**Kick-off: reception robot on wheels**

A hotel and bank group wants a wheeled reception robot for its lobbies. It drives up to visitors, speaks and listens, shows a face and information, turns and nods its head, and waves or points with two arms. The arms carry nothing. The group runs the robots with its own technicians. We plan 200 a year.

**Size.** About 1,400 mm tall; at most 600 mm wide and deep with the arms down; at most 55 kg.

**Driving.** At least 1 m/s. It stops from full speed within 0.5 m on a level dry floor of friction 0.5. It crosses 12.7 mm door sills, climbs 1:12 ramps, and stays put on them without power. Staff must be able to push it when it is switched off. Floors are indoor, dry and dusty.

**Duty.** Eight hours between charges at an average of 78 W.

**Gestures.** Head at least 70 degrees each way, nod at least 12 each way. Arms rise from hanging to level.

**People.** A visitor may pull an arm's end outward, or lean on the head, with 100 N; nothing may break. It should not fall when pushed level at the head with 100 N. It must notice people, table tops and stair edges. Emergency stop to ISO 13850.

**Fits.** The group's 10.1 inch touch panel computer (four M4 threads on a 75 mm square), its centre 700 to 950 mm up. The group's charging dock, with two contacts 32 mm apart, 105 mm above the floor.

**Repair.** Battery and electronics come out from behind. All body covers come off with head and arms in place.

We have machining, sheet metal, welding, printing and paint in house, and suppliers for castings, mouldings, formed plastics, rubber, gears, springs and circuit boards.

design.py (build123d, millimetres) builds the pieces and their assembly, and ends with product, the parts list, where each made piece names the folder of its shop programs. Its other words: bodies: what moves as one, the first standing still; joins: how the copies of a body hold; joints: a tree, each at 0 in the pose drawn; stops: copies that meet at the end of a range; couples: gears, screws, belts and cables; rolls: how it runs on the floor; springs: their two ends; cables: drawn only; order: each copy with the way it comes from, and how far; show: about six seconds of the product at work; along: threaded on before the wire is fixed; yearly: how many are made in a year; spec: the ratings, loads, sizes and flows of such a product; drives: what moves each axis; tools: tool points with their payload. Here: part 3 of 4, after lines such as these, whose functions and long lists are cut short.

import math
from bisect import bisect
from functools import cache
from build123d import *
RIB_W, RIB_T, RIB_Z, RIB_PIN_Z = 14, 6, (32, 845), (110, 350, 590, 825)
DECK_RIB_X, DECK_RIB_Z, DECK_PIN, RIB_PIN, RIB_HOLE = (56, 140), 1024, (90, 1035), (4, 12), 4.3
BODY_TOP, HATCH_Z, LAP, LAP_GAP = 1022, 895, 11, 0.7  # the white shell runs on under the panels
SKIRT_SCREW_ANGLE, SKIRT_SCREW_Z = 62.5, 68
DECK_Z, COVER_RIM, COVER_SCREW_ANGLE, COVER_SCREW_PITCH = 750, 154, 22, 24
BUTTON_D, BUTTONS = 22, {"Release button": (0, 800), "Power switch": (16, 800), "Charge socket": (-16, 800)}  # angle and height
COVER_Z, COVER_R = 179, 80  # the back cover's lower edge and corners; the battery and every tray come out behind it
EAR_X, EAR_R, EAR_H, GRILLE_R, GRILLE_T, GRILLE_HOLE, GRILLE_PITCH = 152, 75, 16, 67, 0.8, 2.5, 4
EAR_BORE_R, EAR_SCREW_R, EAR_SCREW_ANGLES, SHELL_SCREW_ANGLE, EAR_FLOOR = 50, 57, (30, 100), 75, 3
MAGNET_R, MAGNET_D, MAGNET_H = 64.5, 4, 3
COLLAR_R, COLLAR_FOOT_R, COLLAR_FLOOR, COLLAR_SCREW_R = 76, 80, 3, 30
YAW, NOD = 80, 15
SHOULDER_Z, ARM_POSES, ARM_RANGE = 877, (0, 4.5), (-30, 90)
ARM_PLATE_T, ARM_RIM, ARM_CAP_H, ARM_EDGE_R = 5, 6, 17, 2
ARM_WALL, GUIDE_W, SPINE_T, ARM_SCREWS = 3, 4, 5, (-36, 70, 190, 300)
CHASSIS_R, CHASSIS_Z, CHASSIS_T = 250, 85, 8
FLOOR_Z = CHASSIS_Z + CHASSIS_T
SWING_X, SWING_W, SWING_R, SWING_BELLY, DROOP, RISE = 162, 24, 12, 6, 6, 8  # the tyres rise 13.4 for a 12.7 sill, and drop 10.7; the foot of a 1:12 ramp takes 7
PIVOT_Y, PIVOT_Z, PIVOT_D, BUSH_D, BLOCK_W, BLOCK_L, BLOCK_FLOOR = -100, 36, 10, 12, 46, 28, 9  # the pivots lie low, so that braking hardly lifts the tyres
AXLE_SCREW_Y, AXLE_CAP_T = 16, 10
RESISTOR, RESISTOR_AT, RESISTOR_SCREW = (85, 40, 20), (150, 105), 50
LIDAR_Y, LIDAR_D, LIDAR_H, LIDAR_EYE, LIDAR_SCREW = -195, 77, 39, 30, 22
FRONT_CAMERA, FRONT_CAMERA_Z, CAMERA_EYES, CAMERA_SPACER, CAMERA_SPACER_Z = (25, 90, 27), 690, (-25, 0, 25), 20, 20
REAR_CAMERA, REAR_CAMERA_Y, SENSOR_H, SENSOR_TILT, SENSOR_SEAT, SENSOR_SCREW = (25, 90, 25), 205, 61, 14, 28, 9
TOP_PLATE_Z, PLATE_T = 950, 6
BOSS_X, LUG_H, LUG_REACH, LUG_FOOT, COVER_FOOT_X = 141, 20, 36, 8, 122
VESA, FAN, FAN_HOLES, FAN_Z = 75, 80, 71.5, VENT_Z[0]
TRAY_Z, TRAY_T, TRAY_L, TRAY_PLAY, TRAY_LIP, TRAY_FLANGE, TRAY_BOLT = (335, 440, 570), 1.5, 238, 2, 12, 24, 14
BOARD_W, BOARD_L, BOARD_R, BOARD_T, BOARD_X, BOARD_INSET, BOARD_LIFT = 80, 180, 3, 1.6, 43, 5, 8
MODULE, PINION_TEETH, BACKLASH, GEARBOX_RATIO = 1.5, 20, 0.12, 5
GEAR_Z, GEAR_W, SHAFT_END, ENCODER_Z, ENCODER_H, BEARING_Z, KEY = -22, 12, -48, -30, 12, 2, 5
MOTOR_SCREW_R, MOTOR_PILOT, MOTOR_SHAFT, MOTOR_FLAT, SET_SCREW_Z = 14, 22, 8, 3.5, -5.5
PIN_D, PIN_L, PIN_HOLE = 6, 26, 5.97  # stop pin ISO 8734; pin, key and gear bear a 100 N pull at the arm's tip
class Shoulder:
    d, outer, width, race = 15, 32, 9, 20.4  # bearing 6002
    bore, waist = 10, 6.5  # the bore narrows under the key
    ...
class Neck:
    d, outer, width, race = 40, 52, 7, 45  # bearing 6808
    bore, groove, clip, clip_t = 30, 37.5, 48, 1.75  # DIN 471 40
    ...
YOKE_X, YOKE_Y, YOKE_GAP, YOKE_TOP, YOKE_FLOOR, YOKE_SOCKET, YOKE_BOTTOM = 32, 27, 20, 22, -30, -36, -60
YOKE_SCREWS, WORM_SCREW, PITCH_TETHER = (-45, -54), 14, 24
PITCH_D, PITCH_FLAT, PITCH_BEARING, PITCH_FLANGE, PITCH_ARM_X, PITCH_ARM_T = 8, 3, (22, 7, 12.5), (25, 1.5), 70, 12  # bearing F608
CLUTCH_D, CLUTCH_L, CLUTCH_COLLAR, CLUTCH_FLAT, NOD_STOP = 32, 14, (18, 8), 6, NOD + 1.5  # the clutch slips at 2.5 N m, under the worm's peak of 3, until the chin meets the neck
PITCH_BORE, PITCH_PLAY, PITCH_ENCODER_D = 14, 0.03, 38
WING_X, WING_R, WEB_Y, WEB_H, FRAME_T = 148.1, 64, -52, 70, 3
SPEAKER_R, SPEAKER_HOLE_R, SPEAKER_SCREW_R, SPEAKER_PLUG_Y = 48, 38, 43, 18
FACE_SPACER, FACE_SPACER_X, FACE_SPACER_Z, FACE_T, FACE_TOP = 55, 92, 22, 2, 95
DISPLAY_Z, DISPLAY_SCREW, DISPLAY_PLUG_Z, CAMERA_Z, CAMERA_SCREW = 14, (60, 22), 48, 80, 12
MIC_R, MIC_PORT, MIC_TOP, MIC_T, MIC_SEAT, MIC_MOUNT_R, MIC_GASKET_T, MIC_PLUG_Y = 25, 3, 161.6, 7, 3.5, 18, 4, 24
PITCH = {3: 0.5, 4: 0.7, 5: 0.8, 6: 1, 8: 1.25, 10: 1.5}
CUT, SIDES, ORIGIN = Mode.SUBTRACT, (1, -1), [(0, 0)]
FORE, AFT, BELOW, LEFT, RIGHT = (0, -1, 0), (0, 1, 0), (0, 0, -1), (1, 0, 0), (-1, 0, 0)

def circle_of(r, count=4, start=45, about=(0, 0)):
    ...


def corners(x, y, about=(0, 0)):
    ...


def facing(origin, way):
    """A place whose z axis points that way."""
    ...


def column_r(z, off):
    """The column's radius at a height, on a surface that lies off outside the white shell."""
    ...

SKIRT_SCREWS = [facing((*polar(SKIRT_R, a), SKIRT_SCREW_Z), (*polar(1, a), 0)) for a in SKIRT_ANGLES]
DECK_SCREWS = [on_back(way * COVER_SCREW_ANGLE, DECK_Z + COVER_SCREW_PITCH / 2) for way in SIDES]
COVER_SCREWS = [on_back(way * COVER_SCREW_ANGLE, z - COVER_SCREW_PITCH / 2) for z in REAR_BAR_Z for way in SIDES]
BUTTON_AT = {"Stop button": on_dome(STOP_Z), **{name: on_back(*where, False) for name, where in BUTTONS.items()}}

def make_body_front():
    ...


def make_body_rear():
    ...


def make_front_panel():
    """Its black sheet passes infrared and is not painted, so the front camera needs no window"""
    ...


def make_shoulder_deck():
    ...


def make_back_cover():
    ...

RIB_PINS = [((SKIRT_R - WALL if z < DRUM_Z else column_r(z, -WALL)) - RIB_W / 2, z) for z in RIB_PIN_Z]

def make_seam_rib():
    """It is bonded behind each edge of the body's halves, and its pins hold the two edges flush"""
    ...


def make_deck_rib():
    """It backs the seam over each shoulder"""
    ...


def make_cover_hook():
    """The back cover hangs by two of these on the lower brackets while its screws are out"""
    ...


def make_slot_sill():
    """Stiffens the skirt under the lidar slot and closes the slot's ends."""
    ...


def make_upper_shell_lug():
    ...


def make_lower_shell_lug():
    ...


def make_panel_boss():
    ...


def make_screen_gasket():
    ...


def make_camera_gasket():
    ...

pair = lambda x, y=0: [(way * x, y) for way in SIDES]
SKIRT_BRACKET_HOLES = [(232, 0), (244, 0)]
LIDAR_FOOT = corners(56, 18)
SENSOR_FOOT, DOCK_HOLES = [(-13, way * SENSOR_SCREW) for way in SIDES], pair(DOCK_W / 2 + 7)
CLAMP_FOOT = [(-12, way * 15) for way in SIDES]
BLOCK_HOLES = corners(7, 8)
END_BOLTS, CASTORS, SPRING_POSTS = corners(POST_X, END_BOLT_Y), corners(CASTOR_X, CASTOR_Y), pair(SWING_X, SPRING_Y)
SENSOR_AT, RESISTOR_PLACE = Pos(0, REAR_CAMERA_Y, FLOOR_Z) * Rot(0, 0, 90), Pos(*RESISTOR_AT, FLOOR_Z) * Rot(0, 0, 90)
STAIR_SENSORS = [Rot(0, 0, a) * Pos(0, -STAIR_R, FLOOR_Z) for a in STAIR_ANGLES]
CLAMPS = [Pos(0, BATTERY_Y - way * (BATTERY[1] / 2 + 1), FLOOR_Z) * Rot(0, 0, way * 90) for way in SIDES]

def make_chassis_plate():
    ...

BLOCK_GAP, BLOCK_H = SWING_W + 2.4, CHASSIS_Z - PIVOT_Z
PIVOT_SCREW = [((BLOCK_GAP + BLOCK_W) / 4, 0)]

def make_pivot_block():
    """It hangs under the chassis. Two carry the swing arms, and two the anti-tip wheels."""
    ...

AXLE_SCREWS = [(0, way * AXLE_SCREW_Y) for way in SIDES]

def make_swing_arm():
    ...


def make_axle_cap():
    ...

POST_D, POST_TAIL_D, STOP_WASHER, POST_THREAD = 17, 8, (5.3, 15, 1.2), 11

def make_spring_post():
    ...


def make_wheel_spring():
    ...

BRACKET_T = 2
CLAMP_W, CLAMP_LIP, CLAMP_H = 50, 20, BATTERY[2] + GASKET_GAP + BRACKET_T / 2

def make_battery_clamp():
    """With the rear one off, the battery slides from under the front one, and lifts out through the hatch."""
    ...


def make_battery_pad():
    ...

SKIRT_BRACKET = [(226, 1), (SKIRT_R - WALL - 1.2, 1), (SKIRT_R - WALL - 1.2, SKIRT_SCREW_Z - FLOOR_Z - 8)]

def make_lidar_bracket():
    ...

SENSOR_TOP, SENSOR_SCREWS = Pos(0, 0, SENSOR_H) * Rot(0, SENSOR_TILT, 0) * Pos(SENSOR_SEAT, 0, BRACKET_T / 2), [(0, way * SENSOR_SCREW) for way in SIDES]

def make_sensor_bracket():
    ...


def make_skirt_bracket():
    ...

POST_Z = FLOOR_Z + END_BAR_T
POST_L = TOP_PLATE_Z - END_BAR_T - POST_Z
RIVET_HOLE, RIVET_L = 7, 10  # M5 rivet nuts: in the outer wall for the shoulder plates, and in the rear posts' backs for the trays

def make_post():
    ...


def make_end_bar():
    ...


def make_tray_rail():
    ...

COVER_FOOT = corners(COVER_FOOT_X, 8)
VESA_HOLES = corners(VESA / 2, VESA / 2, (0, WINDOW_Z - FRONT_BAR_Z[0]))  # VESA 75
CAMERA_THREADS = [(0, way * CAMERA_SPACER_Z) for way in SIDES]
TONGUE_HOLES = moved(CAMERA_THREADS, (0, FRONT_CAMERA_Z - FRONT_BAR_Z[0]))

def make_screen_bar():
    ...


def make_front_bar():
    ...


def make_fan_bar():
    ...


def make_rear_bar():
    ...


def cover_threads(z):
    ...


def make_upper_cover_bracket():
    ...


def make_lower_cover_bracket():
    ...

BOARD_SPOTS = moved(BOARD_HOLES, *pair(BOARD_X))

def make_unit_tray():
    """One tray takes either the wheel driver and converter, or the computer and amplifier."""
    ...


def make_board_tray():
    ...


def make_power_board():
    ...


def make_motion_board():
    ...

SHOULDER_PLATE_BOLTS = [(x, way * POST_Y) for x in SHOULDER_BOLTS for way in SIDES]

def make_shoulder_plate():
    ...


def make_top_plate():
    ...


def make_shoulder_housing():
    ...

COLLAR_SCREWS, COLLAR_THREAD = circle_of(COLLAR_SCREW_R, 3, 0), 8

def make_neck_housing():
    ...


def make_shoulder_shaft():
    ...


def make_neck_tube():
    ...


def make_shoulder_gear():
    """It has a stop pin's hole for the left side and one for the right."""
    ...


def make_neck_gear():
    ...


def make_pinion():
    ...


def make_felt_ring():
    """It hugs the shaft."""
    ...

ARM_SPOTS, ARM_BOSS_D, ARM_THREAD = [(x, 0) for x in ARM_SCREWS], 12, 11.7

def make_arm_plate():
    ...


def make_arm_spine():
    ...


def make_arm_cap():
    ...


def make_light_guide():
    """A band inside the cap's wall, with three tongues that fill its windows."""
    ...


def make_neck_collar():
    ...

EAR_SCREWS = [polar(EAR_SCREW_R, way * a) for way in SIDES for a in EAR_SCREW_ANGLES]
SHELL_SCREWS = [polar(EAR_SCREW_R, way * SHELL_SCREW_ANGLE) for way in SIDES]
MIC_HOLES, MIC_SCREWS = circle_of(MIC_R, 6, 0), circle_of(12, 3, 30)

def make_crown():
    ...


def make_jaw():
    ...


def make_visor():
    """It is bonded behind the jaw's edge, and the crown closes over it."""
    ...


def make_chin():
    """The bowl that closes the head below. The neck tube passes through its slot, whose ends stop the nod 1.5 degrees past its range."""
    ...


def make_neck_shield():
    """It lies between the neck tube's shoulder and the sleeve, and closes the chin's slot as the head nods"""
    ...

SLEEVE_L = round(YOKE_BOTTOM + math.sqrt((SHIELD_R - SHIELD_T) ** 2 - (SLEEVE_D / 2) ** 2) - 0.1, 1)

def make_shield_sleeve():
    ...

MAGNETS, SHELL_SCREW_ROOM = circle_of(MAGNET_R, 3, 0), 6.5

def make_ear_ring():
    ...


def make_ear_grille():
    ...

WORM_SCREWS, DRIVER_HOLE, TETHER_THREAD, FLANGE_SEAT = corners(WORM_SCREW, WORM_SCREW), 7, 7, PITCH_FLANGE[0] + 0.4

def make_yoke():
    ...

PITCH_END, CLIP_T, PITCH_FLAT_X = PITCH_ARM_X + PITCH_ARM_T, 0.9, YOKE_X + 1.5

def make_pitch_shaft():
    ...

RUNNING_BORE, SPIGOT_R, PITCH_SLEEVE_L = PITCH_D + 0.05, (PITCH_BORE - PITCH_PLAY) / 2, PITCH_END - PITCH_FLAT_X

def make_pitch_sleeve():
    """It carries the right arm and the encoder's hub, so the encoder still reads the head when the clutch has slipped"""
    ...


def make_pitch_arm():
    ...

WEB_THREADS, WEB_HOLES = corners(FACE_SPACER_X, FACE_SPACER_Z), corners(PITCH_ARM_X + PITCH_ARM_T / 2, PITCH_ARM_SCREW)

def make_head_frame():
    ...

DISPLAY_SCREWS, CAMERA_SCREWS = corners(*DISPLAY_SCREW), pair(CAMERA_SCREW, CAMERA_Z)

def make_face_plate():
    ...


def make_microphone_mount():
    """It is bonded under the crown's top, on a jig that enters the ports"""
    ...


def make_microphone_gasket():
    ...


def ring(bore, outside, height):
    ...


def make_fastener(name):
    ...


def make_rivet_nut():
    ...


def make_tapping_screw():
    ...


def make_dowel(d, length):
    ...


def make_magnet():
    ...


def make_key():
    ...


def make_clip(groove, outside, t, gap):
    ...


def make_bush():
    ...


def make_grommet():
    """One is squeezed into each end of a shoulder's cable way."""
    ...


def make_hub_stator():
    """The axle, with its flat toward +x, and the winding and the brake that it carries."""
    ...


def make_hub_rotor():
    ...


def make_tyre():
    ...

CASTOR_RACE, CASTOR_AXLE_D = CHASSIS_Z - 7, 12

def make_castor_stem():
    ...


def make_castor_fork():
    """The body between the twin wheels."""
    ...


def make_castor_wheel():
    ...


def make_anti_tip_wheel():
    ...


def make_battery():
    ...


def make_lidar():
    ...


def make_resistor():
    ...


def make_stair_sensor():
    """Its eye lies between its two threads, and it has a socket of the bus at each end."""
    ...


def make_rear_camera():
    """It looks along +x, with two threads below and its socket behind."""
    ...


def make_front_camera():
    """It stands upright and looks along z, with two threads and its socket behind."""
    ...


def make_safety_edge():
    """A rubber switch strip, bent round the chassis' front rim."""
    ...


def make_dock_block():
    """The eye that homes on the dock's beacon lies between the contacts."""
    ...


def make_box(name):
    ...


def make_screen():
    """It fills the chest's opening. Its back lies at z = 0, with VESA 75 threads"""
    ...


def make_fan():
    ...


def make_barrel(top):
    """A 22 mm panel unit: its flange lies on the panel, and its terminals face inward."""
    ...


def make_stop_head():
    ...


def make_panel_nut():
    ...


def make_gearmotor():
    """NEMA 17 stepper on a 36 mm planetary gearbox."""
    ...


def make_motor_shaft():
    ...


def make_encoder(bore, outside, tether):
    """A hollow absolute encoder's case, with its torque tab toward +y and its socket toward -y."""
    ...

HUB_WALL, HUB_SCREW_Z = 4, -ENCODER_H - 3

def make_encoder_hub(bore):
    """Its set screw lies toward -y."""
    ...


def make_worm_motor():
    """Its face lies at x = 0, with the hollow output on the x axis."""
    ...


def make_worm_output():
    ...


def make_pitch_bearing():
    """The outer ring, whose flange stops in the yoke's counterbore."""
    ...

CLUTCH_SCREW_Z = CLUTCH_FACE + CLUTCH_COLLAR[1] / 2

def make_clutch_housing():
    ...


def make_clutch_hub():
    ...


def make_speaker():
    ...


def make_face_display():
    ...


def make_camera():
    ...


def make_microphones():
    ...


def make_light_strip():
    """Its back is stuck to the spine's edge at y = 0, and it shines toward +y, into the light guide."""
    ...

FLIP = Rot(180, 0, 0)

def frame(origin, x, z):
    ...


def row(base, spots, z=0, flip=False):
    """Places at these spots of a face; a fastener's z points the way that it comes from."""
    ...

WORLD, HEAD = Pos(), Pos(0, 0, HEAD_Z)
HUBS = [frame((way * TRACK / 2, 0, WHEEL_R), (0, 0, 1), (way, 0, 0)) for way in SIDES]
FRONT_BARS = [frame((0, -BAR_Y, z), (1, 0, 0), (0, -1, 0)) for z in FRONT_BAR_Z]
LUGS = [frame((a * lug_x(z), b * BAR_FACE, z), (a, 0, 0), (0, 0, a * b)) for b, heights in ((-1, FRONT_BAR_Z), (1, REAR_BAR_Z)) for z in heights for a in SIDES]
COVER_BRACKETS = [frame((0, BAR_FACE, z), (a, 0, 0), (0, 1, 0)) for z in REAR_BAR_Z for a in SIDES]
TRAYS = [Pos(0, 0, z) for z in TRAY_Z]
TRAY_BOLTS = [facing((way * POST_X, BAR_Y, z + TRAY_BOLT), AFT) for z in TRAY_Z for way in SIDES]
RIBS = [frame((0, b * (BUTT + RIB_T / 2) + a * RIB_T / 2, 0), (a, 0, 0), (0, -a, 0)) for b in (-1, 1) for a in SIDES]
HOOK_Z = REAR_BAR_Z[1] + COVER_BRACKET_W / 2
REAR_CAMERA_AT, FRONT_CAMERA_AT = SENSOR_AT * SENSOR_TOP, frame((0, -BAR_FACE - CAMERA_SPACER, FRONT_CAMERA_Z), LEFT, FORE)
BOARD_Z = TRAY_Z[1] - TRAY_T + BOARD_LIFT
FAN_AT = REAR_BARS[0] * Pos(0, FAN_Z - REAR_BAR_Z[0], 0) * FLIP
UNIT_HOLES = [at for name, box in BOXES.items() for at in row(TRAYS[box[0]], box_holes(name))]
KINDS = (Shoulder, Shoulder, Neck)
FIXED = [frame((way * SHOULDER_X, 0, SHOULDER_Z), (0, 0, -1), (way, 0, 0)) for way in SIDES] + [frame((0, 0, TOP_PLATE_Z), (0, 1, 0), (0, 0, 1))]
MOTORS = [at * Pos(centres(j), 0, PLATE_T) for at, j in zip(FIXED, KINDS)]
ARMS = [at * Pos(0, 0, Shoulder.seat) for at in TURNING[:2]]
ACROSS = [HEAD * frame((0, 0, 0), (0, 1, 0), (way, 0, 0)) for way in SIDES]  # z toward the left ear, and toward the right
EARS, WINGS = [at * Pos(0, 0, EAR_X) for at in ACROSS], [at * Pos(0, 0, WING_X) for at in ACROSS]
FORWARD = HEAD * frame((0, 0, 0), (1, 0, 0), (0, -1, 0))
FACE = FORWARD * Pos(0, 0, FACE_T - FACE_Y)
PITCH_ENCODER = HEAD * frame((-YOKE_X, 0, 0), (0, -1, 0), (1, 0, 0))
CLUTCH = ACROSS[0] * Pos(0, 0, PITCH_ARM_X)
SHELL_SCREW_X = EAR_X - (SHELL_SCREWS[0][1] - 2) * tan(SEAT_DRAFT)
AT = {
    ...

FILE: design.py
    "Seam rib": RIBS, "Deck rib": RIBS, "Seam pin": [facing((way * x, -RIB_PIN[1] / 2, z), AFT) for spots in (RIB_PINS, [DECK_PIN]) for way in SIDES for x, z in spots],
    "Cover hook": [Rot(0, 0, 90 - way * COVER_SCREW_ANGLE) * frame((column_r(HOOK_Z, LAP_GAP) - 0.1, RIB_T / 2, HOOK_Z), LEFT, FORE) for way in SIDES],
    "Neck collar": row(FIXED[2], ORIGIN, Neck.length), "Neck shield": [HEAD], "Shield sleeve": [HEAD * Pos(0, 0, YOKE_BOTTOM - SLEEVE_L)],
    "Yoke": [HEAD], "Pitch shaft": [HEAD * frame((0, 0, 0), (0, 0, 1), (1, 0, 0))], "Pitch clip": row(ACROSS, ORIGIN, YOKE_X),
    "Pitch bearing outer": row(ACROSS, ORIGIN, YOKE_X - PITCH_BEARING[1]), "Pitch bearing inner": row(ACROSS, ORIGIN, YOKE_X - PITCH_BEARING[1]),
    "Worm gearmotor": [HEAD * Pos(YOKE_X, 0, 0)], "Worm output": [HEAD * Pos(YOKE_X, 0, 0)], "Pitch encoder": [PITCH_ENCODER], "Pitch encoder hub": [PITCH_ENCODER],
    "Clutch hub": [CLUTCH], "Clutch housing": [CLUTCH], "Pitch sleeve": row(ACROSS[1], ORIGIN, PITCH_FLAT_X),
    "Pitch arm": [ACROSS[0] * Pos(0, 0, x) for x in (PITCH_ARM_X, -PITCH_END)], "Head frame": [HEAD * frame((0, 0, 0), (1, 0, 0), (0, 1, 0))],
    "Speaker": WINGS, "Face plate": row(FACE, ORIGIN, -FACE_T), "Face display": [FACE], "Camera": [FACE * Pos(0, CAMERA_Z, 0)],
    "Microphone array": row(HEAD, ORIGIN, MIC_TOP), "Microphone gasket": row(HEAD, ORIGIN, MIC_TOP), "Microphone screw": row(HEAD, MIC_SCREWS, MIC_TOP - MIC_T, True),
    "Microphone mount": row(HEAD, ORIGIN, MIC_TOP - MIC_SEAT), "Crown": [HEAD], "Jaw": [HEAD], "Chin": [HEAD], "Visor": [HEAD],
    "Ear ring": EARS, "Ear magnet": row(EARS, MAGNETS, EAR_H - 1 - MAGNET_H), "Ear grille": row(EARS, ORIGIN, EAR_H - 1),
}

# Screws in metal threads, set screws too, take medium threadlocker; those in ABS go in dry.
FASTENERS = {
    "Castor nut": ("ISO7040 M10", row(WORLD, CASTORS, FLOOR_Z)),
    "Block screw": ("ISO4762 M5x16", row(AT["Pivot block"], BLOCK_HOLES, BLOCK_FLOOR)),
    "Pivot screw": ("ISO4026 M4x8", row(AT["Pivot block"], PIVOT_SCREW, BLOCK_H + PIVOT_D / 2 + 8)),
    "Axle screw": ("ISO4762 M6x25", row(AT["Axle cap"], AXLE_SCREWS, AXLE_CAP_T)),
    "Post screw": ("ISO4762 M6x16", row(WORLD, SPRING_POSTS, FLOOR_Z)),
    "Stop screw": ("ISO7380 M5x10", row(AT["Stop washer"], ORIGIN, STOP_WASHER[2])),
    "Bracket screw": ("ISO4762 M4x10", row(AT["Skirt bracket"], SKIRT_BRACKET_HOLES, BRACKET_T) + row(AT["Lidar bracket"], LIDAR_FOOT, BRACKET_T) + row(AT["Dock block"], DOCK_HOLES, 3)
                      + row(RESISTOR_PLACE, pair(RESISTOR_SCREW), 3) + row(SENSOR_AT, SENSOR_FOOT, BRACKET_T)),
    "Clamp screw": ("ISO4762 M4x10", row(CLAMPS, CLAMP_FOOT, BRACKET_T)),
    "Sensor screw": ("ISO4762 M3x6", row(REAR_CAMERA_AT, SENSOR_SCREWS, -BRACKET_T, True)),
    "Stair screw": ("ISO4762 M3x12", row(STAIR_SENSORS, pair(SENSOR_SCREW), -CHASSIS_T, True)),
    "Lidar screw": ("ISO4762 M3x6", row(AT["Lidar"], corners(LIDAR_SCREW, LIDAR_SCREW), -BRACKET_T, True)),
    "Camera spacer": (f"hex spacer M4x{CAMERA_SPACER}", row(FRONT_CAMERA_AT, CAMERA_THREADS, 0, True)),
    "Camera screw": ("ISO4762 M4x12", row(FRONT_BARS[0], TONGUE_HOLES, 0, True)),
    "Frame bolt": ("ISO4762 M8x25", row([Pos(0, 0, POST_Z), Pos(0, 0, TOP_PLATE_Z + PLATE_T)], END_BOLTS)),
    "Frame nut": ("ISO7040 M8", row([Pos(0, 0, CHASSIS_Z), Pos(0, 0, POST_Z + POST_L)], END_BOLTS, 0, True)),
    "Tray screw": ("ISO4762 M5x12", row(TRAY_BOLTS, ORIGIN, TRAY_T)),
    "Plate screw": ("ISO4762 M5x16", row(FIXED[:2], SHOULDER_PLATE_BOLTS, PLATE_T)),
    "Tray nut": ("CLINCH M3", row(UNIT_HOLES, ORIGIN, -TRAY_T, True)),
    "Skirt nut": ("CLINCH M4", [at * facing((SKIRT_BRACKET[-1][0] - BRACKET_T / 2, 0, SKIRT_SCREW_Z - FLOOR_Z), RIGHT) for at in AT["Skirt bracket"]]),
    "Cover nut": ("CLINCH M4", [at * hole * Pos(0, 0, -BRACKET_T) * FLIP for at in COVER_BRACKETS for hole in cover_threads(at.position.Z)]),
    "Web nut": ("CLINCH M4", row(FORWARD, WEB_THREADS, -WEB_Y, True)),
    "Unit screw": ("ISO4762 M3x6", row(UNIT_HOLES, ORIGIN, 2)),
    "Board standoff": (f"STANDOFF M3x{BOARD_LIFT}", row(TRAYS[1], BOARD_SPOTS, -TRAY_T)),
    "Board screw": ("ISO4762 M3x6", row(WORLD, BOARD_SPOTS, BOARD_Z + BOARD_T)),
    "Fan screw": ("ISO4762 M4x30", row(FAN_AT, corners(FAN_HOLES / 2, FAN_HOLES / 2), 25)),
    "Screen screw": ("ISO4762 M4x12", row(FRONT_BARS[0], VESA_HOLES, 0, True)),
    "Cover bracket screw": ("ISO4762 M4x8", row(COVER_BRACKETS, COVER_FOOT[:2], BRACKET_T)),
    "Housing screw": ("ISO4762 M4x12", [at for base, j in zip(FIXED, KINDS) for at in row(base, circle_of(j.screw_r), PLATE_T + 6)]),
    "Motor screw": ("ISO4762 M3x12", row(MOTORS, circle_of(MOTOR_SCREW_R), -PLATE_T, True)),
    "Pinion screw": ("ISO4026 M4x6", [at * facing((MOTOR_FLAT + 6, 0, SET_SCREW_Z), (1, 0, 0)) for at in AT["Pinion"]]),
    "Encoder spacer": (f"hex spacer M4x{-ENCODER_Z}", [at * Pos(0, j.tether, 0) * FLIP for at, j in zip(FIXED, KINDS)]),
    "Encoder screw": ("ISO4762 M4x8", [at * Pos(0, j.tether, ENCODER_Z - 2) * FLIP for at, j in zip(FIXED, KINDS)] + row(PITCH_ENCODER, [(0, PITCH_TETHER)], -2, True)),
    "Hub screw": ("ISO4026 M3x4", [at * facing((0, -r - HUB_WALL, HUB_SCREW_Z), FORE) for at, r in zip(AT["Shoulder encoder hub"] + AT["Neck encoder hub"] + AT["Pitch encoder hub"], (Shoulder.d / 2, Shoulder.d / 2, Neck.d / 2, SPIGOT_R))]),
    "Spine screw": ("ISO4762 M4x10", row(ARMS, circle_of(Shoulder.hub_screw_r), SPINE_T)),
    "Arm screw": ("ISO10642 M4x16", row(ARMS, ARM_SPOTS, -ARM_PLATE_T, True)),
    "Lug screw": ("washer screw M4x16", [at * facing((0, LUG_FOOT, 0), (0, 1, 0)) for at in LUGS]),
    "Skirt screw": ("ISO7380 M4x8", SKIRT_SCREWS),
    "Boss screw": ("washer screw M4x16", row(FRONT_BARS, pair(BOSS_X), 0, True)),
    "Cover screw": ("ISO7380 M4x8", DECK_SCREWS + COVER_SCREWS),
    "Collar screw": ("ISO4762 M3x10", row(AT["Neck collar"], COLLAR_SCREWS, COLLAR_FLOOR)),
    "Yoke screw": ("ISO4762 M4x12", row(FORWARD, [(0, z) for z in YOKE_SCREWS], YOKE_Y)),
    "Worm screw": ("ISO4762 M3x20", row(ACROSS[0], WORM_SCREWS, YOKE_GAP, True)),
    "Pitch set screw": ("ISO4026 M5x8", [HEAD * Pos(way * (PITCH_ARM_X + PITCH_ARM_T / 2), 0, r + 8) for way, r in zip(SIDES, (CLUTCH_FLAT, SPIGOT_R))]),
    "Clutch screw": ("ISO4026 M4x6", row(HEAD, [(PITCH_ARM_X + CLUTCH_SCREW_Z, 0)], PITCH_FLAT + 6)),
    "Web screw": ("ISO4762 M4x12", row(FORWARD, WEB_HOLES, FRAME_T - WEB_Y)),
    "Speaker screw": ("ISO7380 M3x6", row(WINGS, circle_of(SPEAKER_SCREW_R), 2)),
    "Face spacer": (f"hex spacer M4x{FACE_SPACER}", row(FORWARD, WEB_THREADS, FRAME_T - WEB_Y)),
    "Face screw": ("ISO4762 M4x8", row(FACE, WEB_THREADS)),
    "Module screw": ("ISO4762 M3x6", row(FACE, DISPLAY_SCREWS + CAMERA_SCREWS, -FACE_T, True)),
    "Ear screw": ("ISO4762 M3x10", row(EARS, EAR_SCREWS, EAR_FLOOR)),
    "Shell screw": ("ISO7380 M3x6", [HEAD * facing((way * SHELL_SCREW_X, y, z), (way, 0, 0)) for y, z in SHELL_SCREWS for way in SIDES]),
}
AT.update({name: places for name, (_, places) in FASTENERS.items()})

# The boards' keyed sockets, in each board's own x and y
POWER_PLUGS = {"battery": (22, 70), "wheels": (-22, 70), "motion": (3, 54.5), "switch": (27, -19), "converter": (27, -34), "socket": (28, -52), "dock": (28, -72),
               "stop": (-33, -13), "release": (-33, -27), "left brake": (-33, -38), "right brake": (-33, -48), "link": (-33, -60), "motion link": (-33, -73), "battery data": (-20, -84), "dock data": (-6, -84),
               "edge": (8, -84), "resistor": (-32, 50)}
MOTION_PLUGS = {"power": (30, 70), "left motor": (30, 48), "right motor": (30, 22), "yaw motor": (30, -18), "pitch motor": (30, -44), "link": (30, -68),
                "left encoder": (-30, 70), "right encoder": (-30, 52), "yaw encoder": (-30, 34), "pitch encoder": (-30, 16), "left light": (-30, -30), "right light": (-30, -55)}
PLUG_H = 10


def placed(name, shape):
    return [at * shape for at in AT[name]]


def fasteners(name):
    return placed(name, make_fastener(FASTENERS[name][0]))


if __name__ == "__main__":
    assembly = Compound(children=[
        *placed("Chassis plate", make_chassis_plate()),  # Chassis plate
        *placed("Castor stem", make_castor_stem()),  # Castor stem
        *placed("Castor fork", make_castor_fork()),  # Castor fork
        *placed("Castor wheel", make_castor_wheel()),  # Castor wheel
        *placed("Pivot block", make_pivot_block()),  # Pivot block
        *placed("Swing arm", make_swing_arm()),  # Swing arm
        *placed("Pivot bush", make_bush()),  # Pivot bush
        *placed("Pivot pin", make_dowel(PIVOT_D, 45)),  # Pivot pin
        *placed("Hub stator", make_hub_stator()),  # Hub stator
        *placed("Hub rotor", make_hub_rotor()),  # Hub rotor
        *placed("Tyre", make_tyre()),  # Tyre
        *placed("Axle cap", make_axle_cap()),  # Axle cap
        *placed("Anti-tip wheel", make_anti_tip_wheel()),  # Anti-tip wheel
        *placed("Wheel spring", make_wheel_spring()),  # Wheel spring
        *placed("Spring post", make_spring_post()),  # Spring post
        *placed("Stop washer", ring(*STOP_WASHER)),  # Stop washer
        *placed("Safety edge", make_safety_edge()),  # Safety edge
        *placed("Skirt bracket", make_skirt_bracket()),  # Skirt bracket
        *placed("Lidar bracket", make_lidar_bracket()),  # Lidar bracket
        *placed("Lidar", make_lidar()),  # Lidar
        *placed("Sensor bracket", make_sensor_bracket()),  # Sensor bracket
        *placed("Stair sensor", make_stair_sensor()),  # Stair sensor
        *placed("Rear camera", make_rear_camera()),  # Rear camera
        *placed("Front camera", make_front_camera()),  # Front camera
        *placed("Camera gasket", make_camera_gasket()),  # Camera gasket
        *placed("Braking resistor", make_resistor()),  # Braking resistor
        *placed("Dock block", make_dock_block()),  # Dock block
        *placed("Battery", make_battery()),  # Battery
        *placed("Battery clamp", make_battery_clamp()),  # Battery clamp
        *placed("Battery pad", make_battery_pad()),  # Battery pad
        *placed("Post", make_post()),  # Post
        *placed("End bar", make_end_bar()),  # End bar
        *placed("Screen bar", make_screen_bar()),  # Screen bar
        *placed("Front bar", make_front_bar()),  # Front bar
        *placed("Fan bar", make_fan_bar()),  # Fan bar
        *placed("Rear bar", make_rear_bar()),  # Rear bar
        *placed("Tray rail", make_tray_rail()),  # Tray rail
        *placed("Unit tray", make_unit_tray()),  # Unit tray
        *placed("Board tray", make_board_tray()),  # Board tray
        *placed("Wheel driver", make_box("Wheel driver")),  # Wheel driver
        *placed("Converter", make_box("Converter")),  # Converter
        *placed("Computer", make_box("Computer")),  # Computer
        *placed("Amplifier", make_box("Amplifier")),  # Amplifier
        *placed("Power board", make_power_board()),  # Power board
        *placed("Motion board", make_motion_board()),  # Motion board
        *placed("Fan", make_fan()),  # Fan
        *placed("Touch screen", make_screen()),  # Touch screen
        *placed("Screen gasket", make_screen_gasket()),  # Screen gasket
        *placed("Upper cover bracket", make_upper_cover_bracket()),  # Upper cover bracket
        *placed("Lower cover bracket", make_lower_cover_bracket()),  # Lower cover bracket
        *placed("Shoulder plate", make_shoulder_plate()),  # Shoulder plate
        *placed("Shoulder housing", make_shoulder_housing()),  # Shoulder housing
        *placed("Shoulder shaft", make_shoulder_shaft()),  # Shoulder shaft
        *placed("Shoulder gear", make_shoulder_gear()),  # Shoulder gear
        *placed("Top plate", make_top_plate()),  # Top plate
        *placed("Neck housing", make_neck_housing()),  # Neck housing
        *placed("Neck tube", make_neck_tube()),  # Neck tube
        *placed("Neck gear", make_neck_gear()),  # Neck gear
        *placed("Shoulder bearing outer", ring(Shoulder.race + 0.6, Shoulder.outer, Shoulder.width)),  # Shoulder bearing outer
        *placed("Shoulder bearing inner", ring(Shoulder.d, Shoulder.race, Shoulder.width)),  # Shoulder bearing inner
        *placed("Neck bearing outer", ring(Neck.race + 0.6, Neck.outer, Neck.width)),  # Neck bearing outer
        *placed("Neck bearing inner", ring(Neck.d, Neck.race, Neck.width)),  # Neck bearing inner
        *placed("Shoulder circlip", make_clip(Shoulder.groove, Shoulder.clip, Shoulder.clip_t, 3)),  # Shoulder circlip
        *placed("Neck circlip", make_clip(Neck.groove, Neck.clip, Neck.clip_t, 3)),  # Neck circlip
        *placed("Shoulder encoder", make_encoder(Shoulder.d, Shoulder.encoder, Shoulder.tether)),  # Shoulder encoder
        *placed("Shoulder encoder hub", make_encoder_hub(Shoulder.d)),  # Shoulder encoder hub
        *placed("Neck encoder", make_encoder(Neck.d, Neck.encoder, Neck.tether)),  # Neck encoder
        *placed("Neck encoder hub", make_encoder_hub(Neck.d)),  # Neck encoder hub
        *placed("Gear key", make_key()),  # Gear key
        *placed("Stop pin", make_dowel(PIN_D, PIN_L)),  # Stop pin
        *placed("Gearmotor", make_gearmotor()),  # Gearmotor
        *placed("Gearmotor shaft", make_motor_shaft()),  # Gearmotor shaft
        *placed("Pinion", make_pinion()),  # Pinion
        *placed("Felt ring", make_felt_ring()),  # Felt ring
        *placed("Arm plate", make_arm_plate()),  # Arm plate
        *placed("Arm spine", make_arm_spine()),  # Arm spine
        *placed("Grommet", make_grommet()),  # Grommet
        *placed("Arm cap", make_arm_cap()),  # Arm cap
        *placed("Light guide", make_light_guide()),  # Light guide
        *placed("Light strip", make_light_strip()),  # Light strip
        *placed("Body front", make_body_front()),  # Body front
        *placed("Body rear", make_body_rear()),  # Body rear
        *placed("Front panel", make_front_panel()),  # Front panel
        *placed("Shoulder deck", make_shoulder_deck()),  # Shoulder deck
        *placed("Back cover", make_back_cover()),  # Back cover
        *placed("Slot sill", make_slot_sill()),  # Slot sill
        *placed("Seam rib", make_seam_rib()),  # Seam rib
        *placed("Deck rib", make_deck_rib()),  # Deck rib
        *placed("Seam pin", make_dowel(*RIB_PIN)),  # Seam pin
        *placed("Cover hook", make_cover_hook()),  # Cover hook
        *placed("Upper shell lug", make_upper_shell_lug()),  # Upper shell lug
        *placed("Lower shell lug", make_lower_shell_lug()),  # Lower shell lug
        *placed("Panel boss", make_panel_boss()),  # Panel boss
        *placed("Stop button", make_barrel(10)),  # Stop button
        *placed("Power switch", make_barrel(5)),  # Power switch
        *placed("Release button", make_barrel(4)),  # Release button
        *placed("Charge socket", make_barrel(1)),  # Charge socket
        *placed("Stop head", make_stop_head()),  # Stop head
        *placed("Panel nut", make_panel_nut()),  # Panel nut
        *placed("Neck collar", make_neck_collar()),  # Neck collar
        *placed("Neck shield", make_neck_shield()),  # Neck shield
        *placed("Shield sleeve", make_shield_sleeve()),  # Shield sleeve
        *placed("Yoke", make_yoke()),  # Yoke
        *placed("Pitch shaft", make_pitch_shaft()),  # Pitch shaft
        *placed("Pitch clip", make_clip(7, 14, CLIP_T, 5.8)),  # Pitch clip
        *placed("Pitch bearing outer", make_pitch_bearing()),  # Pitch bearing outer
        *placed("Pitch bearing inner", ring(PITCH_D, PITCH_BEARING[2], PITCH_BEARING[1])),  # Pitch bearing inner
        *placed("Worm gearmotor", make_worm_motor()),  # Worm gearmotor
        *placed("Worm output", make_worm_output()),  # Worm output
        *placed("Pitch encoder", make_encoder(PITCH_BORE, PITCH_ENCODER_D, PITCH_TETHER)),  # Pitch encoder
        *placed("Pitch encoder hub", make_encoder_hub(PITCH_BORE)),  # Pitch encoder hub
        *placed("Clutch hub", make_clutch_hub()),  # Clutch hub
        *placed("Clutch housing", make_clutch_housing()),  # Clutch housing
        *placed("Pitch sleeve", make_pitch_sleeve()),  # Pitch sleeve
        *placed("Pitch arm", make_pitch_arm()),  # Pitch arm
        *placed("Head frame", make_head_frame()),  # Head frame
        *placed("Speaker", make_speaker()),  # Speaker
        *placed("Face plate", make_face_plate()),  # Face plate
        *placed("Face display", make_face_display()),  # Face display
        *placed("Camera", make_camera()),  # Camera
        *placed("Microphone array", make_microphones()),  # Microphone array
        *placed("Microphone gasket", make_microphone_gasket()),  # Microphone gasket
        *placed("Microphone mount", make_microphone_mount()),  # Microphone mount
        *placed("Microphone screw", make_tapping_screw()),  # Microphone screw
        *placed("Crown", make_crown()),  # Crown
        *placed("Jaw", make_jaw()),  # Jaw
        *placed("Chin", make_chin()),  # Chin
        *placed("Visor", make_visor()),  # Visor
        *placed("Ear ring", make_ear_ring()),  # Ear ring
        *placed("Ear magnet", make_magnet()),  # Ear magnet
        *placed("Ear grille", make_ear_grille()),  # Ear grille
        *fasteners("Castor nut"),  # Castor nut
        *fasteners("Block screw"),  # Block screw
        *fasteners("Pivot screw"),  # Pivot screw
        *fasteners("Axle screw"),  # Axle screw
        *fasteners("Post screw"),  # Post screw
        *fasteners("Stop screw"),  # Stop screw
        *fasteners("Bracket screw"),  # Bracket screw
        *fasteners("Lidar screw"),  # Lidar screw
        *fasteners("Sensor screw"),  # Sensor screw
        *fasteners("Stair screw"),  # Stair screw
        *fasteners("Clamp screw"),  # Clamp screw
        *fasteners("Camera spacer"),  # Camera spacer
        *fasteners("Camera screw"),  # Camera screw
        *fasteners("Frame bolt"),  # Frame bolt
        *fasteners("Frame nut"),  # Frame nut
        *placed("Rivet nut", make_rivet_nut()),  # Rivet nut
        *fasteners("Tray screw"),  # Tray screw
        *fasteners("Plate screw"),  # Plate screw
        *fasteners("Tray nut"),  # Tray nut
        *fasteners("Skirt nut"),  # Skirt nut
        *fasteners("Cover nut"),  # Cover nut
        *fasteners("Web nut"),  # Web nut
        *fasteners("Unit screw"),  # Unit screw
        *fasteners("Board standoff"),  # Board standoff
        *fasteners("Board screw"),  # Board screw
        *fasteners("Fan screw"),  # Fan screw
        *fasteners("Screen screw"),  # Screen screw
        *fasteners("Cover bracket screw"),  # Cover bracket screw
        *fasteners("Housing screw"),  # Housing screw
        *fasteners("Motor screw"),  # Motor screw
        *fasteners("Pinion screw"),  # Pinion screw
        *fasteners("Encoder spacer"),  # Encoder spacer
        *fasteners("Encoder screw"),  # Encoder screw
        *fasteners("Hub screw"),  # Hub screw
        *fasteners("Spine screw"),  # Spine screw
        *fasteners("Arm screw"),  # Arm screw
        *fasteners("Lug screw"),  # Lug screw
        *fasteners("Skirt screw"),  # Skirt screw
        *fasteners("Boss screw"),  # Boss screw
        *fasteners("Cover screw"),  # Cover screw
        *fasteners("Collar screw"),  # Collar screw
        *fasteners("Yoke screw"),  # Yoke screw
        *fasteners("Worm screw"),  # Worm screw
        *fasteners("Pitch set screw"),  # Pitch set screw
        *fasteners("Clutch screw"),  # Clutch screw
        *fasteners("Web screw"),  # Web screw
        *fasteners("Speaker screw"),  # Speaker screw
        *fasteners("Face spacer"),  # Face spacer
        *fasteners("Face screw"),  # Face screw
        *fasteners("Module screw"),  # Module screw
        *fasteners("Shell screw"),  # Shell screw
        *fasteners("Ear screw"),  # Ear screw
    ])

# ---------------------------------------------------------------- the product


def copies(name, *numbers):
    return [f"{name}-{k}" for k in numbers or range(1, len(AT[name]) + 1)]


def share(name, k, parts=2):
    """The numbers of the copies that belong to the k-th of several like units."""
    n = len(AT[name]) // parts
    return range((k - 1) * n + 1, k * n + 1)


def spot(at, *point):
    return (at * Pos(*point)).position


def way_of(at, *way):
    return [round(v, 5) for v in spot(at, *way) - at.position]


def put(*names, way=(0, 0, 1), travel=60):
    return [{"put": [n for name in names for n in ([name] if name[0] == "@" or name[-1].isdigit() else copies(name))], "from": list(way), "travel": travel}]


def fit(name, numbers=(), travel=40, way=(0, 0, 1)):
    """Steps that put copies in along their own axes."""
    ways = {}
    for k in numbers or range(1, len(AT[name]) + 1):
        ways.setdefault(tuple(way_of(AT[name][k - 1], *way)), []).append(f"{name}-{k}")
    return [step for along, names in ways.items() for step in put(*names, way=along, travel=travel)]


def built(name, steps, way=(0, 0, 1), travel=100):
    return [{"group": name, "steps": steps}, *put("@" + name, way=way, travel=travel)]


lugs = lambda *numbers: copies("Upper shell lug", *numbers) + copies("Lower shell lug", *numbers)
HANDS = ((1, "left", LEFT), (2, "right", RIGHT))


def pinned(k):
    return fit("Pivot pin", [k], 50, BELOW) + fit("Pivot screw", [k])


def wheel_steps(k, side):
    unit = put(f"Swing arm-{k}") + fit("Pivot bush", share("Pivot bush", k)) + put(f"Hub stator-{k}", f"Hub rotor-{k}", f"Tyre-{k}") + put(f"Axle cap-{k}") + fit("Axle screw", share("Axle screw", k))
    return built(f"{side} wheel unit", unit, BELOW, 200) + pinned(k)

def through_hatch(*names, back=0, lift=2):
    """A step that comes in over the rear camera, goes down, and slides forward."""
    return [{"put": list(names), "path": [[0, back, 0]] * bool(back) + [[0, 0, COVER_Z + LAP + lift - FLOOR_Z], [0, 380, 0]]}]


def padded_clamp(k):
    return [{"group": f"battery clamp {k}", "steps": put(f"Battery clamp-{k}") + put(f"Battery pad-{k}", way=BELOW, travel=20)}]


def joint_steps(k, kind, n, plate, shaft):
    """Geared joint k, which is the n-th of its kind."""
    out, back = way_of(FIXED[k - 1], 0, 0, 1), way_of(FIXED[k - 1], 0, 0, -1)
    steps = put(f"{kind} housing-{n}")
    for m, way in ((2 * n - 1, back), (2 * n, out)):
        steps += put(f"{kind} bearing outer-{m}", f"{kind} bearing inner-{m}", way=way)
    steps += put(f"{plate}-{n}", way=back) + fit("Housing screw", share("Housing screw", k, 3)) + put(f"Gearmotor-{k}", f"Gearmotor shaft-{k}", way=out) + fit("Motor screw", share("Motor screw", k, 3))
    steps += shaft + fit("Gear key", [k], 10) + built(f"gear {k}", put(f"{kind} gear-{n}") + fit("Stop pin", [k]), back) + put(f"{kind} circlip-{n}", way=back)
    return steps + put(f"Pinion-{k}", way=back) + fit("Pinion screw", [k]) + fit("Encoder spacer", [k]) + put(f"{kind} encoder-{n}", f"{kind} encoder hub-{n}", way=back) + fit("Encoder screw", [k]) + fit("Hub screw", [k], 12)


def shoulder_steps(k, side, out):
    arm = put(f"Shoulder shaft-{k}") + put(f"Arm plate-{k}", way=out) + put(f"Arm spine-{k}", way=out) + fit("Spine screw", share("Spine screw", k)) + fit("Grommet", [2 * k - 1])
    arm += fit("Light strip", share("Light strip", k), 15, AFT) + put(f"Light guide-{k}", way=out) + put(f"Arm cap-{k}", way=out) + fit("Arm screw", share("Arm screw", k))
    unit = joint_steps(k, "Shoulder", k, "Shoulder plate", put(f"Felt ring-{k}", way=out) + built(f"{side} arm", arm, out, 200))
    return built(f"{side} shoulder unit", unit + fit("Grommet", [2 * k]), out) + fit("Plate screw", share("Plate screw", k))


def tray_steps(k, steps):
    return built(f"tray {k}", steps, AFT, 260) + fit("Tray screw", share("Tray screw", k, 3))


def clinched(piece, nut, k, parts):
    """A sheet piece with its share of clinch nuts."""
    return put(piece) + fit(nut, share(nut, k, parts), 8)


HEAD_CORE = (put("Yoke") + [s for k, _, out in HANDS for s in put(f"Pitch bearing outer-{k}", f"Pitch bearing inner-{k}", way=out)] + put("Pitch shaft", way=RIGHT, travel=170)
             + put("Pitch clip", way=FORE, travel=15) + put("Worm gearmotor", "Worm output", way=LEFT, travel=80) + fit("Worm screw", travel=22)
             + put("Pitch sleeve", way=RIGHT) + put("Pitch encoder", "Pitch encoder hub", way=RIGHT) + fit("Encoder screw", [4]) + fit("Hub screw", [4]) + put("Pitch arm-2", way=RIGHT) + fit("Pitch set screw", [2])
             + built("clutch", put("Clutch hub", "Clutch housing") + put("Pitch arm-1", way=RIGHT) + fit("Pitch set screw", [1]), LEFT) + fit("Clutch screw")
             + built("head frame", clinched("Head frame", "Web nut", 1, 1), FORE, 160) + fit("Web screw") + fit("Speaker") + fit("Speaker screw") + fit("Face spacer")
             + built("face", put("Face plate") + put("Face display", "Camera", way=FORE) + fit("Module screw", travel=12), FORE, 160) + fit("Face screw"))

ORDER = (put("Chassis plate") + put("Pivot block", way=BELOW) + fit("Block screw", travel=70) + put("Anti-tip wheel", way=BELOW) + pinned(3) + pinned(4) + put("Stair sensor") + fit("Stair screw")
         + put("Spring post", way=BELOW) + fit("Post screw") + put("Wheel spring", way=BELOW, travel=70) + wheel_steps(1, "left") + wheel_steps(2, "right")
         + fit("Stop washer") + fit("Stop screw")
         + [s for k in range(1, 5) for s in put(f"Castor stem-{k}", f"Castor fork-{k}", f"Castor wheel-{k}", way=BELOW)] + fit("Castor nut") + put("Safety edge", way=FORE)
         + [s for k in range(1, 5) for s in built(f"skirt bracket {k}", clinched(f"Skirt bracket-{k}", "Skirt nut", k, 4))]
         + put("Dock block", "Braking resistor") + built("lidar", put("Lidar bracket") + put("Lidar") + fit("Lidar screw")) + fit("Bracket screw", range(1, 17))
         + built("rear camera", put("Sensor bracket") + put("Rear camera") + fit("Sensor screw")) + fit("Bracket screw", [17, 18]) + padded_clamp(1) + put("@battery clamp 1") + fit("Clamp screw", [1, 2])
         + built("frame", put("End bar-1") + put("Post-1", "Post-2") + put("End bar-3") + put(*copies("Tray rail", *share("Tray rail", 1)), way=RIGHT) + put("Screen bar", "Front bar", way=FORE) + put("Fan bar", "Rear bar", way=AFT)
                 + put("Post-3", "Post-4", way=RIGHT, travel=120) + put("End bar-2", way=BELOW) + put("End bar-4") + put(*copies("Tray rail", *share("Tray rail", 2)), way=LEFT) + fit("Rivet nut", travel=20), travel=220)
         + [{"put": copies("Frame bolt", *share("Frame bolt", k, 4)), "path": [[0, 0, 130], [200 * x, 0, 0]]} for k, _, (x, _, _) in HANDS] + fit("Frame nut", range(1, 5))
         + tray_steps(1, clinched("Unit tray-1", "Tray nut", 1, 2) + put("Wheel driver", "Converter") + fit("Unit screw", range(1, 9)))
         + tray_steps(2, put("Board tray") + put("Board standoff", way=BELOW) + put("Power board", "Motion board") + fit("Board screw"))
         + tray_steps(3, clinched("Unit tray-2", "Tray nut", 2, 2) + put("Computer", "Amplifier") + fit("Unit screw", range(9, 17)))
         + put("Fan", way=FORE) + fit("Fan screw") + put("Touch screen", way=FORE) + put("Screen gasket", way=FORE) + fit("Screen screw")
         + built("front camera", put("Front camera") + fit("Camera spacer") + fit("Camera gasket"), FORE) + fit("Camera screw")
         + [s for k, name in enumerate(copies("Upper cover bracket") + copies("Lower cover bracket"), 1) for s in built(f"cover bracket {k}", clinched(name, "Cover nut", k, 4), AFT)] + fit("Cover bracket screw")
         + built("neck unit", joint_steps(3, "Neck", 1, "Top plate", put("Neck tube", travel=170))) + fit("Frame bolt", range(5, 9)) + fit("Frame nut", range(5, 9))
         + [s for hand in HANDS for s in shoulder_steps(*hand)]
         + put("Neck collar", travel=160) + fit("Collar screw")
         + built("lower head", put("Jaw") + put("Chin", travel=180), travel=150) + put("Neck shield", travel=170) + put("Shield sleeve", travel=130)
         + built("head core", HEAD_CORE, travel=80) + fit("Yoke screw") + fit("Shell screw", share("Shell screw", 2))
         + [{"put": ["Visor-1"], "path": [[0, -5, 10], [0, -120, 0]]}]
         + built("upper head", put("Crown") + put("Microphone mount", way=BELOW, travel=180) + put("Microphone gasket", way=BELOW, travel=180) + put("Microphone array", way=BELOW, travel=180) + fit("Microphone screw"), travel=180)
         + fit("Shell screw", share("Shell screw", 1))
         + [s for k, side, out in HANDS for s in built(f"{side} ear", put(f"Ear ring-{k}") + fit("Ear magnet", share("Ear magnet", k)), out)] + fit("Ear screw") + fit("Ear grille")
         # The covers go on last, and come off with head and arms in place.
         + built("front shell", put("Body front") + put("Slot sill", *lugs(1, 2), *copies("Seam rib", 1, 2), way=AFT, travel=200) + fit("Seam pin", range(1, 9)), FORE, 300) + fit("Lug screw", range(1, 5)) + fit("Skirt screw", [1, 2])
         + built("chest", put("Front panel") + put("Panel boss", *copies("Deck rib", 1, 2), way=AFT) + fit("Seam pin", [9, 10])
                 + put("Stop button-2", "Stop head-2", way=FORE) + fit("Panel nut", [5]), FORE, 200) + fit("Boss screw")
         + built("rear shell", put("Body rear") + put(*lugs(3, 4), *copies("Seam rib", 3, 4), way=FORE, travel=200), AFT, 300) + fit("Lug screw", range(5, 9)) + fit("Skirt screw", [3, 4])
         + built("deck", put("Shoulder deck") + put(*copies("Deck rib", 3, 4), way=FORE) + put("Stop button-1", "Stop head-1", way=way_of(BUTTON_AT["Stop button"], 0, 0, 1))
                 + [s for name in BUTTONS for s in fit(name, travel=50)] + fit("Panel nut", range(1, 5)), AFT, 250) + fit("Cover screw", [1, 2])
         # The battery goes in through the hatch, as it is changed.
         + through_hatch("Battery-1", back=CLAMP_LIP + 2) + padded_clamp(2) + through_hatch("@battery clamp 2", back=CLAMP_LIP + 2) + through_hatch(*copies("Clamp screw", 3, 4), lift=20)
         + [{"group": "cover", "steps": put("Back cover") + put("Cover hook", way=FORE)}, {"put": ["@cover"], "path": [[0, 6, 0], [0, 0, 6], [0, 100, 0]]}] + fit("Cover screw", range(3, 7)))

BODIES = {"base": [], "neck": [], "head": []}
JOINTS, JOINS, COUPLES, DRIVES, STOPS = [], [], [], [], []


def hinge(name, on, moves, at, axis, parts, **more):
    BODIES[moves] = parts
    JOINTS.append({"name": name, "type": "hinge", "on": on, "moves": moves, "at": list(at), "axis": list(axis), **more})


def join(how, firsts, seconds):
    JOINS.extend([a, b, how] for a, b in zip(firsts, seconds if len(seconds) > 1 else seconds * len(firsts)))


twice = lambda names: [n for n in names for _ in SIDES]

group = lambda *names: [n for name in names for n in ([name] if name[-1].isdigit() else copies(name))]

for k, side, out in HANDS:
    # Each swing arm moves by itself, on its own pin, and the floor holds it against its own spring.
    swing = [f"{name}-{k}" for name in ("Swing arm", "Hub stator", "Axle cap")] + [n for name in ("Pivot bush", "Axle screw") for n in copies(name, *share(name, k))]
    hinge(f"{side} suspension", "base", f"{side} swing arm", AT["Swing arm"][k - 1].position, LEFT, swing, range=[-DROOP, RISE], holds_by="load")
    STOPS += [{"joint": f"{side} suspension", "at": at, "between": [f"Swing arm-{k}", f"{other}-{k}"]} for at, other in ((RISE, "Spring post"), (-DROOP, "Stop washer"))]
    hinge(f"{side} wheel", f"{side} swing arm", f"{side} wheel", HUBS[k - 1].position, LEFT, [f"Hub rotor-{k}", f"Tyre-{k}"])
    DRIVES.append({"joint": f"{side} wheel", "by": [f"Hub stator-{k}", f"Hub rotor-{k}"], "rated": 5, "peak": 15, "speed": 785, "brake": True})
    arm = [f"{name}-{k}" for name in ("Shoulder shaft", "Shoulder gear", "Shoulder circlip", "Shoulder encoder hub", "Hub screw", "Gear key", "Stop pin", "Arm plate", "Arm spine", "Arm cap", "Light guide")]
    arm += [n for name in ("Shoulder bearing inner", "Grommet", "Light strip", "Spine screw", "Arm screw") for n in copies(name, *share(name, k))]
    hinge(f"{side} shoulder", "base", f"{side} arm", ARMS[k - 1].position, RIGHT, arm, range=[a - ARM_POSES[k - 1] for a in ARM_RANGE])
for k, (x, y) in enumerate(CASTORS, 1):
    hinge(f"castor {k} swivel", "base", f"castor {k} fork", (x, y, CASTOR_RACE), (0, 0, 1), [f"Castor fork-{k}"])
    hinge(f"castor {k} wheel", f"castor {k} fork", f"castor {k} wheel", AT["Castor wheel"][k - 1].position, LEFT, [f"Castor wheel-{k}"])
for k, end in enumerate(("rear", "front"), 1):
    hinge(f"{end} anti-tip wheel", "base", f"{end} anti-tip wheel", AT["Anti-tip wheel"][k - 1].position, LEFT, [f"Anti-tip wheel-{k}"])
hinge("head yaw", "base", "neck", FIXED[2].position, (0, 0, 1), group("Neck tube", "Neck gear", "Neck circlip", "Neck encoder hub", "Hub screw-3", "Neck bearing inner", "Gear key-3", "Stop pin-3", "Neck shield", "Shield sleeve",
      "Yoke", "Yoke screw", "Pitch bearing outer", "Worm gearmotor", "Worm screw", "Pitch encoder", "Encoder screw-4"), range=[-YAW, YAW])
hinge("head pitch", "neck", "pitch shaft", HEAD.position, LEFT, group("Pitch shaft", "Pitch clip", "Pitch bearing inner", "Worm output", "Clutch hub", "Clutch screw"), range=[-NOD, NOD])
hinge("head clutch", "pitch shaft", "head", HEAD.position, LEFT, group("Clutch housing", "Pitch sleeve", "Pitch encoder hub", "Hub screw-4", "Pitch arm", "Pitch set screw", "Head frame", "Web nut", "Web screw", "Speaker", "Speaker screw",
      "Face spacer", "Face plate", "Face screw", "Face display", "Camera", "Microphone array", "Microphone gasket", "Microphone mount", "Microphone screw", "Module screw", "Crown", "Jaw", "Shell screw", "Chin", "Visor",
      "Ear ring", "Ear magnet", "Ear screw", "Ear grille"), range=[-NOD_STOP, NOD_STOP], holds_by=group("Clutch hub", "Clutch housing"))
STOPS += [{"joint": "head clutch", "at": way * NOD_STOP, "between": group("Chin", "Neck tube")} for way in SIDES]
DRIVES.append({"joint": "head pitch", "by": ["Worm gearmotor-1", "Worm output-1"], "rated": 1.5, "peak": 3, "speed": 45, "brake": True})  # its brake is the self-locking worm

STEPPER_RUNNING, STEPPER_HOLDING, EFFICIENCY = 0.3, 0.42, 0.8  # N m at the stepper; gearbox and spur pair together
for k, (name, wheel, axis, speed) in enumerate((("left shoulder", "Shoulder gear-1", RIGHT, 60), ("right shoulder", "Shoulder gear-2", RIGHT, 60), ("head yaw", "Neck gear-1", (0, 0, 1), 90)), 1):
    ratio = KINDS[k - 1].teeth / PINION_TEETH
    hinge(f"{name} pinion", "base", f"{name} pinion", MOTORS[k - 1].position, axis, [f"Gearmotor shaft-{k}", f"Pinion-{k}", f"Pinion screw-{k}"])
    COUPLES.append({"follows": f"{name} pinion", "drive": name, "ratio": -ratio, "between": [f"Pinion-{k}", wheel]})
    gain = GEARBOX_RATIO * ratio * EFFICIENCY
    DRIVES.append({"joint": name, "by": [f"Gearmotor-{k}", f"Gearmotor shaft-{k}"], "rated": round(STEPPER_RUNNING * gain, 1), "peak": round(STEPPER_HOLDING * gain, 1), "speed": speed, "brake": False})

# The frame is MIG welded in a jig, and its rivet nuts are set after coating. The shells' fittings are solvent-bonded, and the visor and the safety edge are held by acrylic tape.
join("weld", copies("Post") * 2, twice(copies("End bar")))
join("weld", copies("Post", 2, 4, 2, 4, 1, 3, 1, 3), twice(group("Screen bar", "Front bar", "Fan bar", "Rear bar")))
join("weld", twice(copies("Tray rail")), copies("Post", 1, 2) * 3 + copies("Post", 3, 4) * 3)
join("press", copies("Pivot bush"), twice(copies("Swing arm")))
join("press", copies("Grommet"), group("Arm spine-1", "Shoulder shaft-1", "Arm spine-2", "Shoulder shaft-2"))
join("press", copies("Board standoff"), copies("Board tray"))
for nut, sheets in (("Tray nut", ["Unit tray"]), ("Skirt nut", ["Skirt bracket"]), ("Cover nut", ["Upper cover bracket", "Lower cover bracket"]), ("Web nut", ["Head frame"])):
    join("press", copies(nut), [sheet for sheet in group(*sheets) for _ in share(nut, 1, len(group(*sheets)))])
join("crimp", copies("Rivet nut"), twice(copies("Post")) + copies("Post", 1, 3) * 3)
join("press", copies("Stop pin"), group("Shoulder gear", "Neck gear"))
join("press", group("Shoulder bearing outer", "Neck bearing outer", "Pitch bearing outer"), twice(group("Shoulder housing", "Neck housing", "Yoke")))
join("press", group("Shoulder bearing inner", "Neck bearing inner", "Pitch bearing inner"), twice(group("Shoulder shaft", "Neck tube", "Pitch shaft")))  # a light push fit, h6
join("glue", copies("Slot sill") + lugs(1, 2) + lugs(3, 4), copies("Body front") * 5 + copies("Body rear") * 4)
join("glue", copies("Panel boss"), copies("Front panel"))
join("glue", group("Seam rib", "Deck rib", "Cover hook"), twice(group("Body front", "Body rear", "Front panel", "Shoulder deck", "Back cover")))
join("glue", copies("Seam pin"), [rib for rib in copies("Seam rib", 1, 2) for _ in RIB_PINS] + copies("Deck rib", 1, 2))
join("glue", copies("Microphone mount"), copies("Crown"))
join("glue", copies("Microphone gasket"), copies("Microphone array"))
join("glue", group("Screen gasket", "Felt ring", "Chin", "Visor"), group("Touch screen", "Shoulder housing", "Jaw", "Jaw"))
join("glue", copies("Light strip"), twice(copies("Arm spine")))
join("glue", group("Camera gasket", "Battery pad", "Safety edge"), group("Front camera", "Battery clamp", "Chassis plate"))
join("glue", copies("Ear magnet"), copies("Ear ring", 1, 1, 1, 2, 2, 2))
join("magnet", copies("Ear magnet"), copies("Ear grille", 1, 1, 1, 2, 2, 2))

WHITE, BLACK, ALLOY, POWDER, ZINC = "#eef1f8 paint", "#101114 paint", "aluminium", "dark grey paint", "zinc steel"
MADE = [  # material, finish, pieces
    ("ABS", WHITE, "Body front", "Body rear", "Back cover", "Slot sill", "Arm plate", "Arm cap", "Crown", "Jaw"),
    ("PC", "#101114 plastic", "Front panel"), ("ABS", BLACK, "Shoulder deck", "Neck collar", "Chin", "Ear ring"),
    ("ABS", "black plastic", "Upper shell lug", "Lower shell lug", "Panel boss", "Neck shield", "Seam rib", "Deck rib", "Cover hook", "Microphone mount"),
    ("PC", "#08080a plastic", "Visor"), ("acrylic", "#141a2e plastic", "Light guide"), ("foam", "black rubber", "Screen gasket", "Microphone gasket", "Camera gasket", "Battery pad"), ("felt", "grey felt", "Felt ring"),
    ("aluminium 7075-T6", ALLOY, "Shoulder gear", "Neck gear"),
    ("aluminium 6061-T6", ALLOY, "Chassis plate", "Top plate", "Shoulder plate", "Pivot block", "Swing arm", "Shoulder housing", "Neck housing", "Neck tube", "Shield sleeve", "Yoke", "Pitch arm", "Arm spine"),
    ("aluminium 5052-H32", ALLOY, "Head frame", "Face plate", "Lidar bracket", "Sensor bracket", "Unit tray", "Board tray"),
    ("mild steel S235", POWDER, "Post", "End bar", "Screen bar", "Front bar", "Fan bar", "Rear bar", "Tray rail"), ("mild steel S235", ZINC, "Axle cap"),
    ("steel DC01", ZINC, "Skirt bracket", "Upper cover bracket", "Lower cover bracket", "Battery clamp"), ("steel DC01", "#4a4340 paint", "Ear grille"),
    ("free-cutting steel 11SMnPb30", ZINC, "Spring post"), ("steel C45", "blackened steel", "Shoulder shaft", "Pinion", "Pitch shaft"), ("spring steel", "blackened steel", "Wheel spring"),
    ("brass C360", "brass", "Pitch sleeve"), ("FR4", "green plastic", "Power board", "Motion board"),
]
PIECES = {name: {"folder": name.lower().replace(" ", "_"), "material": material, "finish": finish} for material, finish, *names in MADE for name in names}
PIECES.update({name: {"bought": size} for name, (size, _) in FASTENERS.items()})


def threads(d, spots, start, end, male=False, pitch=None):
    return [{"male": male, "d": d, "pitch": pitch or PITCH[d], "from": [x, y, start], "to": [x, y, end]} for x, y in spots]


def buy(title, material, *parts, **more):
    """A bought unit: each part is a name, its finish and its grams. The first part has the threads."""
    for k, (name, finish, grams) in enumerate(parts):
        PIECES[name] = {"bought": title, "material": material, "finish": finish, "grams": grams, **({} if k else more)}


DARK, GREY = "black plastic", "grey plastic"
buy("brushless hub motor 24 V 150 W, 175 mm tyre, Hall sensors, 1024-line encoder, and spring-applied brake 4 N m 24 V 0.25 A", "steel", ("Hub stator", "steel", 1950), ("Hub rotor", ALLOY, 1000), ("Tyre", "black rubber", 450))
buy("twin-wheel swivel castor 75 mm, 60 kg, M10 stem", "steel", ("Castor stem", ZINC, 65), ("Castor fork", GREY, 60), ("Castor wheel", "grey rubber", 135), threads=threads(10, ORIGIN, CHASSIS_Z, CHASSIS_Z + 22, True))
buy("nylon wheel 60 x 20, 10 mm plain bore, 70 kg", "plastic", ("Anti-tip wheel", "white plastic", 60))
buy("large washer ISO 7093 M5, 15 x 1.2", "steel", ("Stop washer", ZINC, 1.5))
buy("steel rivet nut M5, flush head, for a 7 hole", "steel", ("Rivet nut", ZINC, 2), threads=threads(5, ORIGIN, -4, -RIVET_L))
buy("flanged plain bush 10 x 12 x 11", "bronze", ("Pivot bush", "bronze", 4))
buy("LiFePO4 battery 25.6 V 30 Ah with BMS protection, thermistor and RS-485 charge gauge", "plastic", ("Battery", "#2456a8 plastic", 6800))
buy("time-of-flight lidar 30 m, 5 V 2 W, USB", "plastic", ("Lidar", DARK, 190), threads=threads(3, corners(LIDAR_SCREW, LIDAR_SCREW), 0, 6))
buy("time-of-flight cliff sensor, one zone of 25 degrees, 100 Hz, 5 V 0.1 W, RS-485", "plastic", ("Stair sensor", DARK, 8), threads=threads(3, pair(SENSOR_SCREW), 0, 6))
buy("infrared depth camera 58 x 87 degrees, 0.2 to 6 m, 5 V 2 W, USB", "aluminium", ("Front camera", ALLOY, 80), threads=threads(4, CAMERA_THREADS, 0, 8))
buy("safety edge 7 x 7 x 500, self-adhesive, 24 V 10 mA, with 8k2 end resistor", "rubber", ("Safety edge", "black rubber", 30))
buy("aluminium-cased braking resistor 4.7 ohm, 60 W rated, 300 W for 5 s", "aluminium", ("Braking resistor", ALLOY, 130))
buy("depth camera 87 x 58 degrees, 5 V 2 W, USB", "aluminium", ("Rear camera", ALLOY, 75), threads=threads(3, SENSOR_SCREWS, 0, 5))
buy("docking block with two sprung contacts 30 V 8 A and infrared homing receiver 5 V, RS-485", "plastic", ("Dock block", DARK, 80))
buy("two-channel hub motor driver 24 V 2 x 15 A, CAN", "aluminium", ("Wheel driver", "black paint", 430))
buy("DC converter 24 V to 12 V 10 A", "aluminium", ("Converter", ALLOY, 380))
buy("fanless navigation computer 12 V 20 W with inertial sensor, CAN, RS-485 and USB", "aluminium", ("Computer", "dark grey paint", 950))
buy("stereo amplifier 12 V 2 x 10 W", "aluminium", ("Amplifier", ALLOY, 140))
buy("fan 80 mm 12 V 1.5 W", "plastic", ("Fan", DARK, 80))
buy("10.1 inch touch panel computer 12 V 12 W, VESA 75", "aluminium", ("Touch screen", "#6f7b80 plastic", 1300), threads=threads(4, corners(VESA / 2, VESA / 2), 0, 9))
BARREL = {"threads": threads(BUTTON_D, ORIGIN, 0, -15, True, 1)}
buy("latching emergency stop button 22 mm, two NC contacts 24 V 3 A", "plastic", ("Stop button", "yellow plastic", 35), ("Stop head", "red plastic", 10), **BARREL)
buy("latching power switch 22 mm 24 V 10 A", "steel", ("Power switch", "steel", 35), **BARREL)
buy("momentary push button 22 mm 24 V 3 A", "steel", ("Release button", "steel", 30), **BARREL)
buy("charging socket 22 mm 30 V 10 A with interlock pin", "steel", ("Charge socket", "steel", 35), **BARREL)
buy("panel nut M22x1", "brass", ("Panel nut", "steel", 5), threads=threads(BUTTON_D, ORIGIN, 0, 4, False, 1))
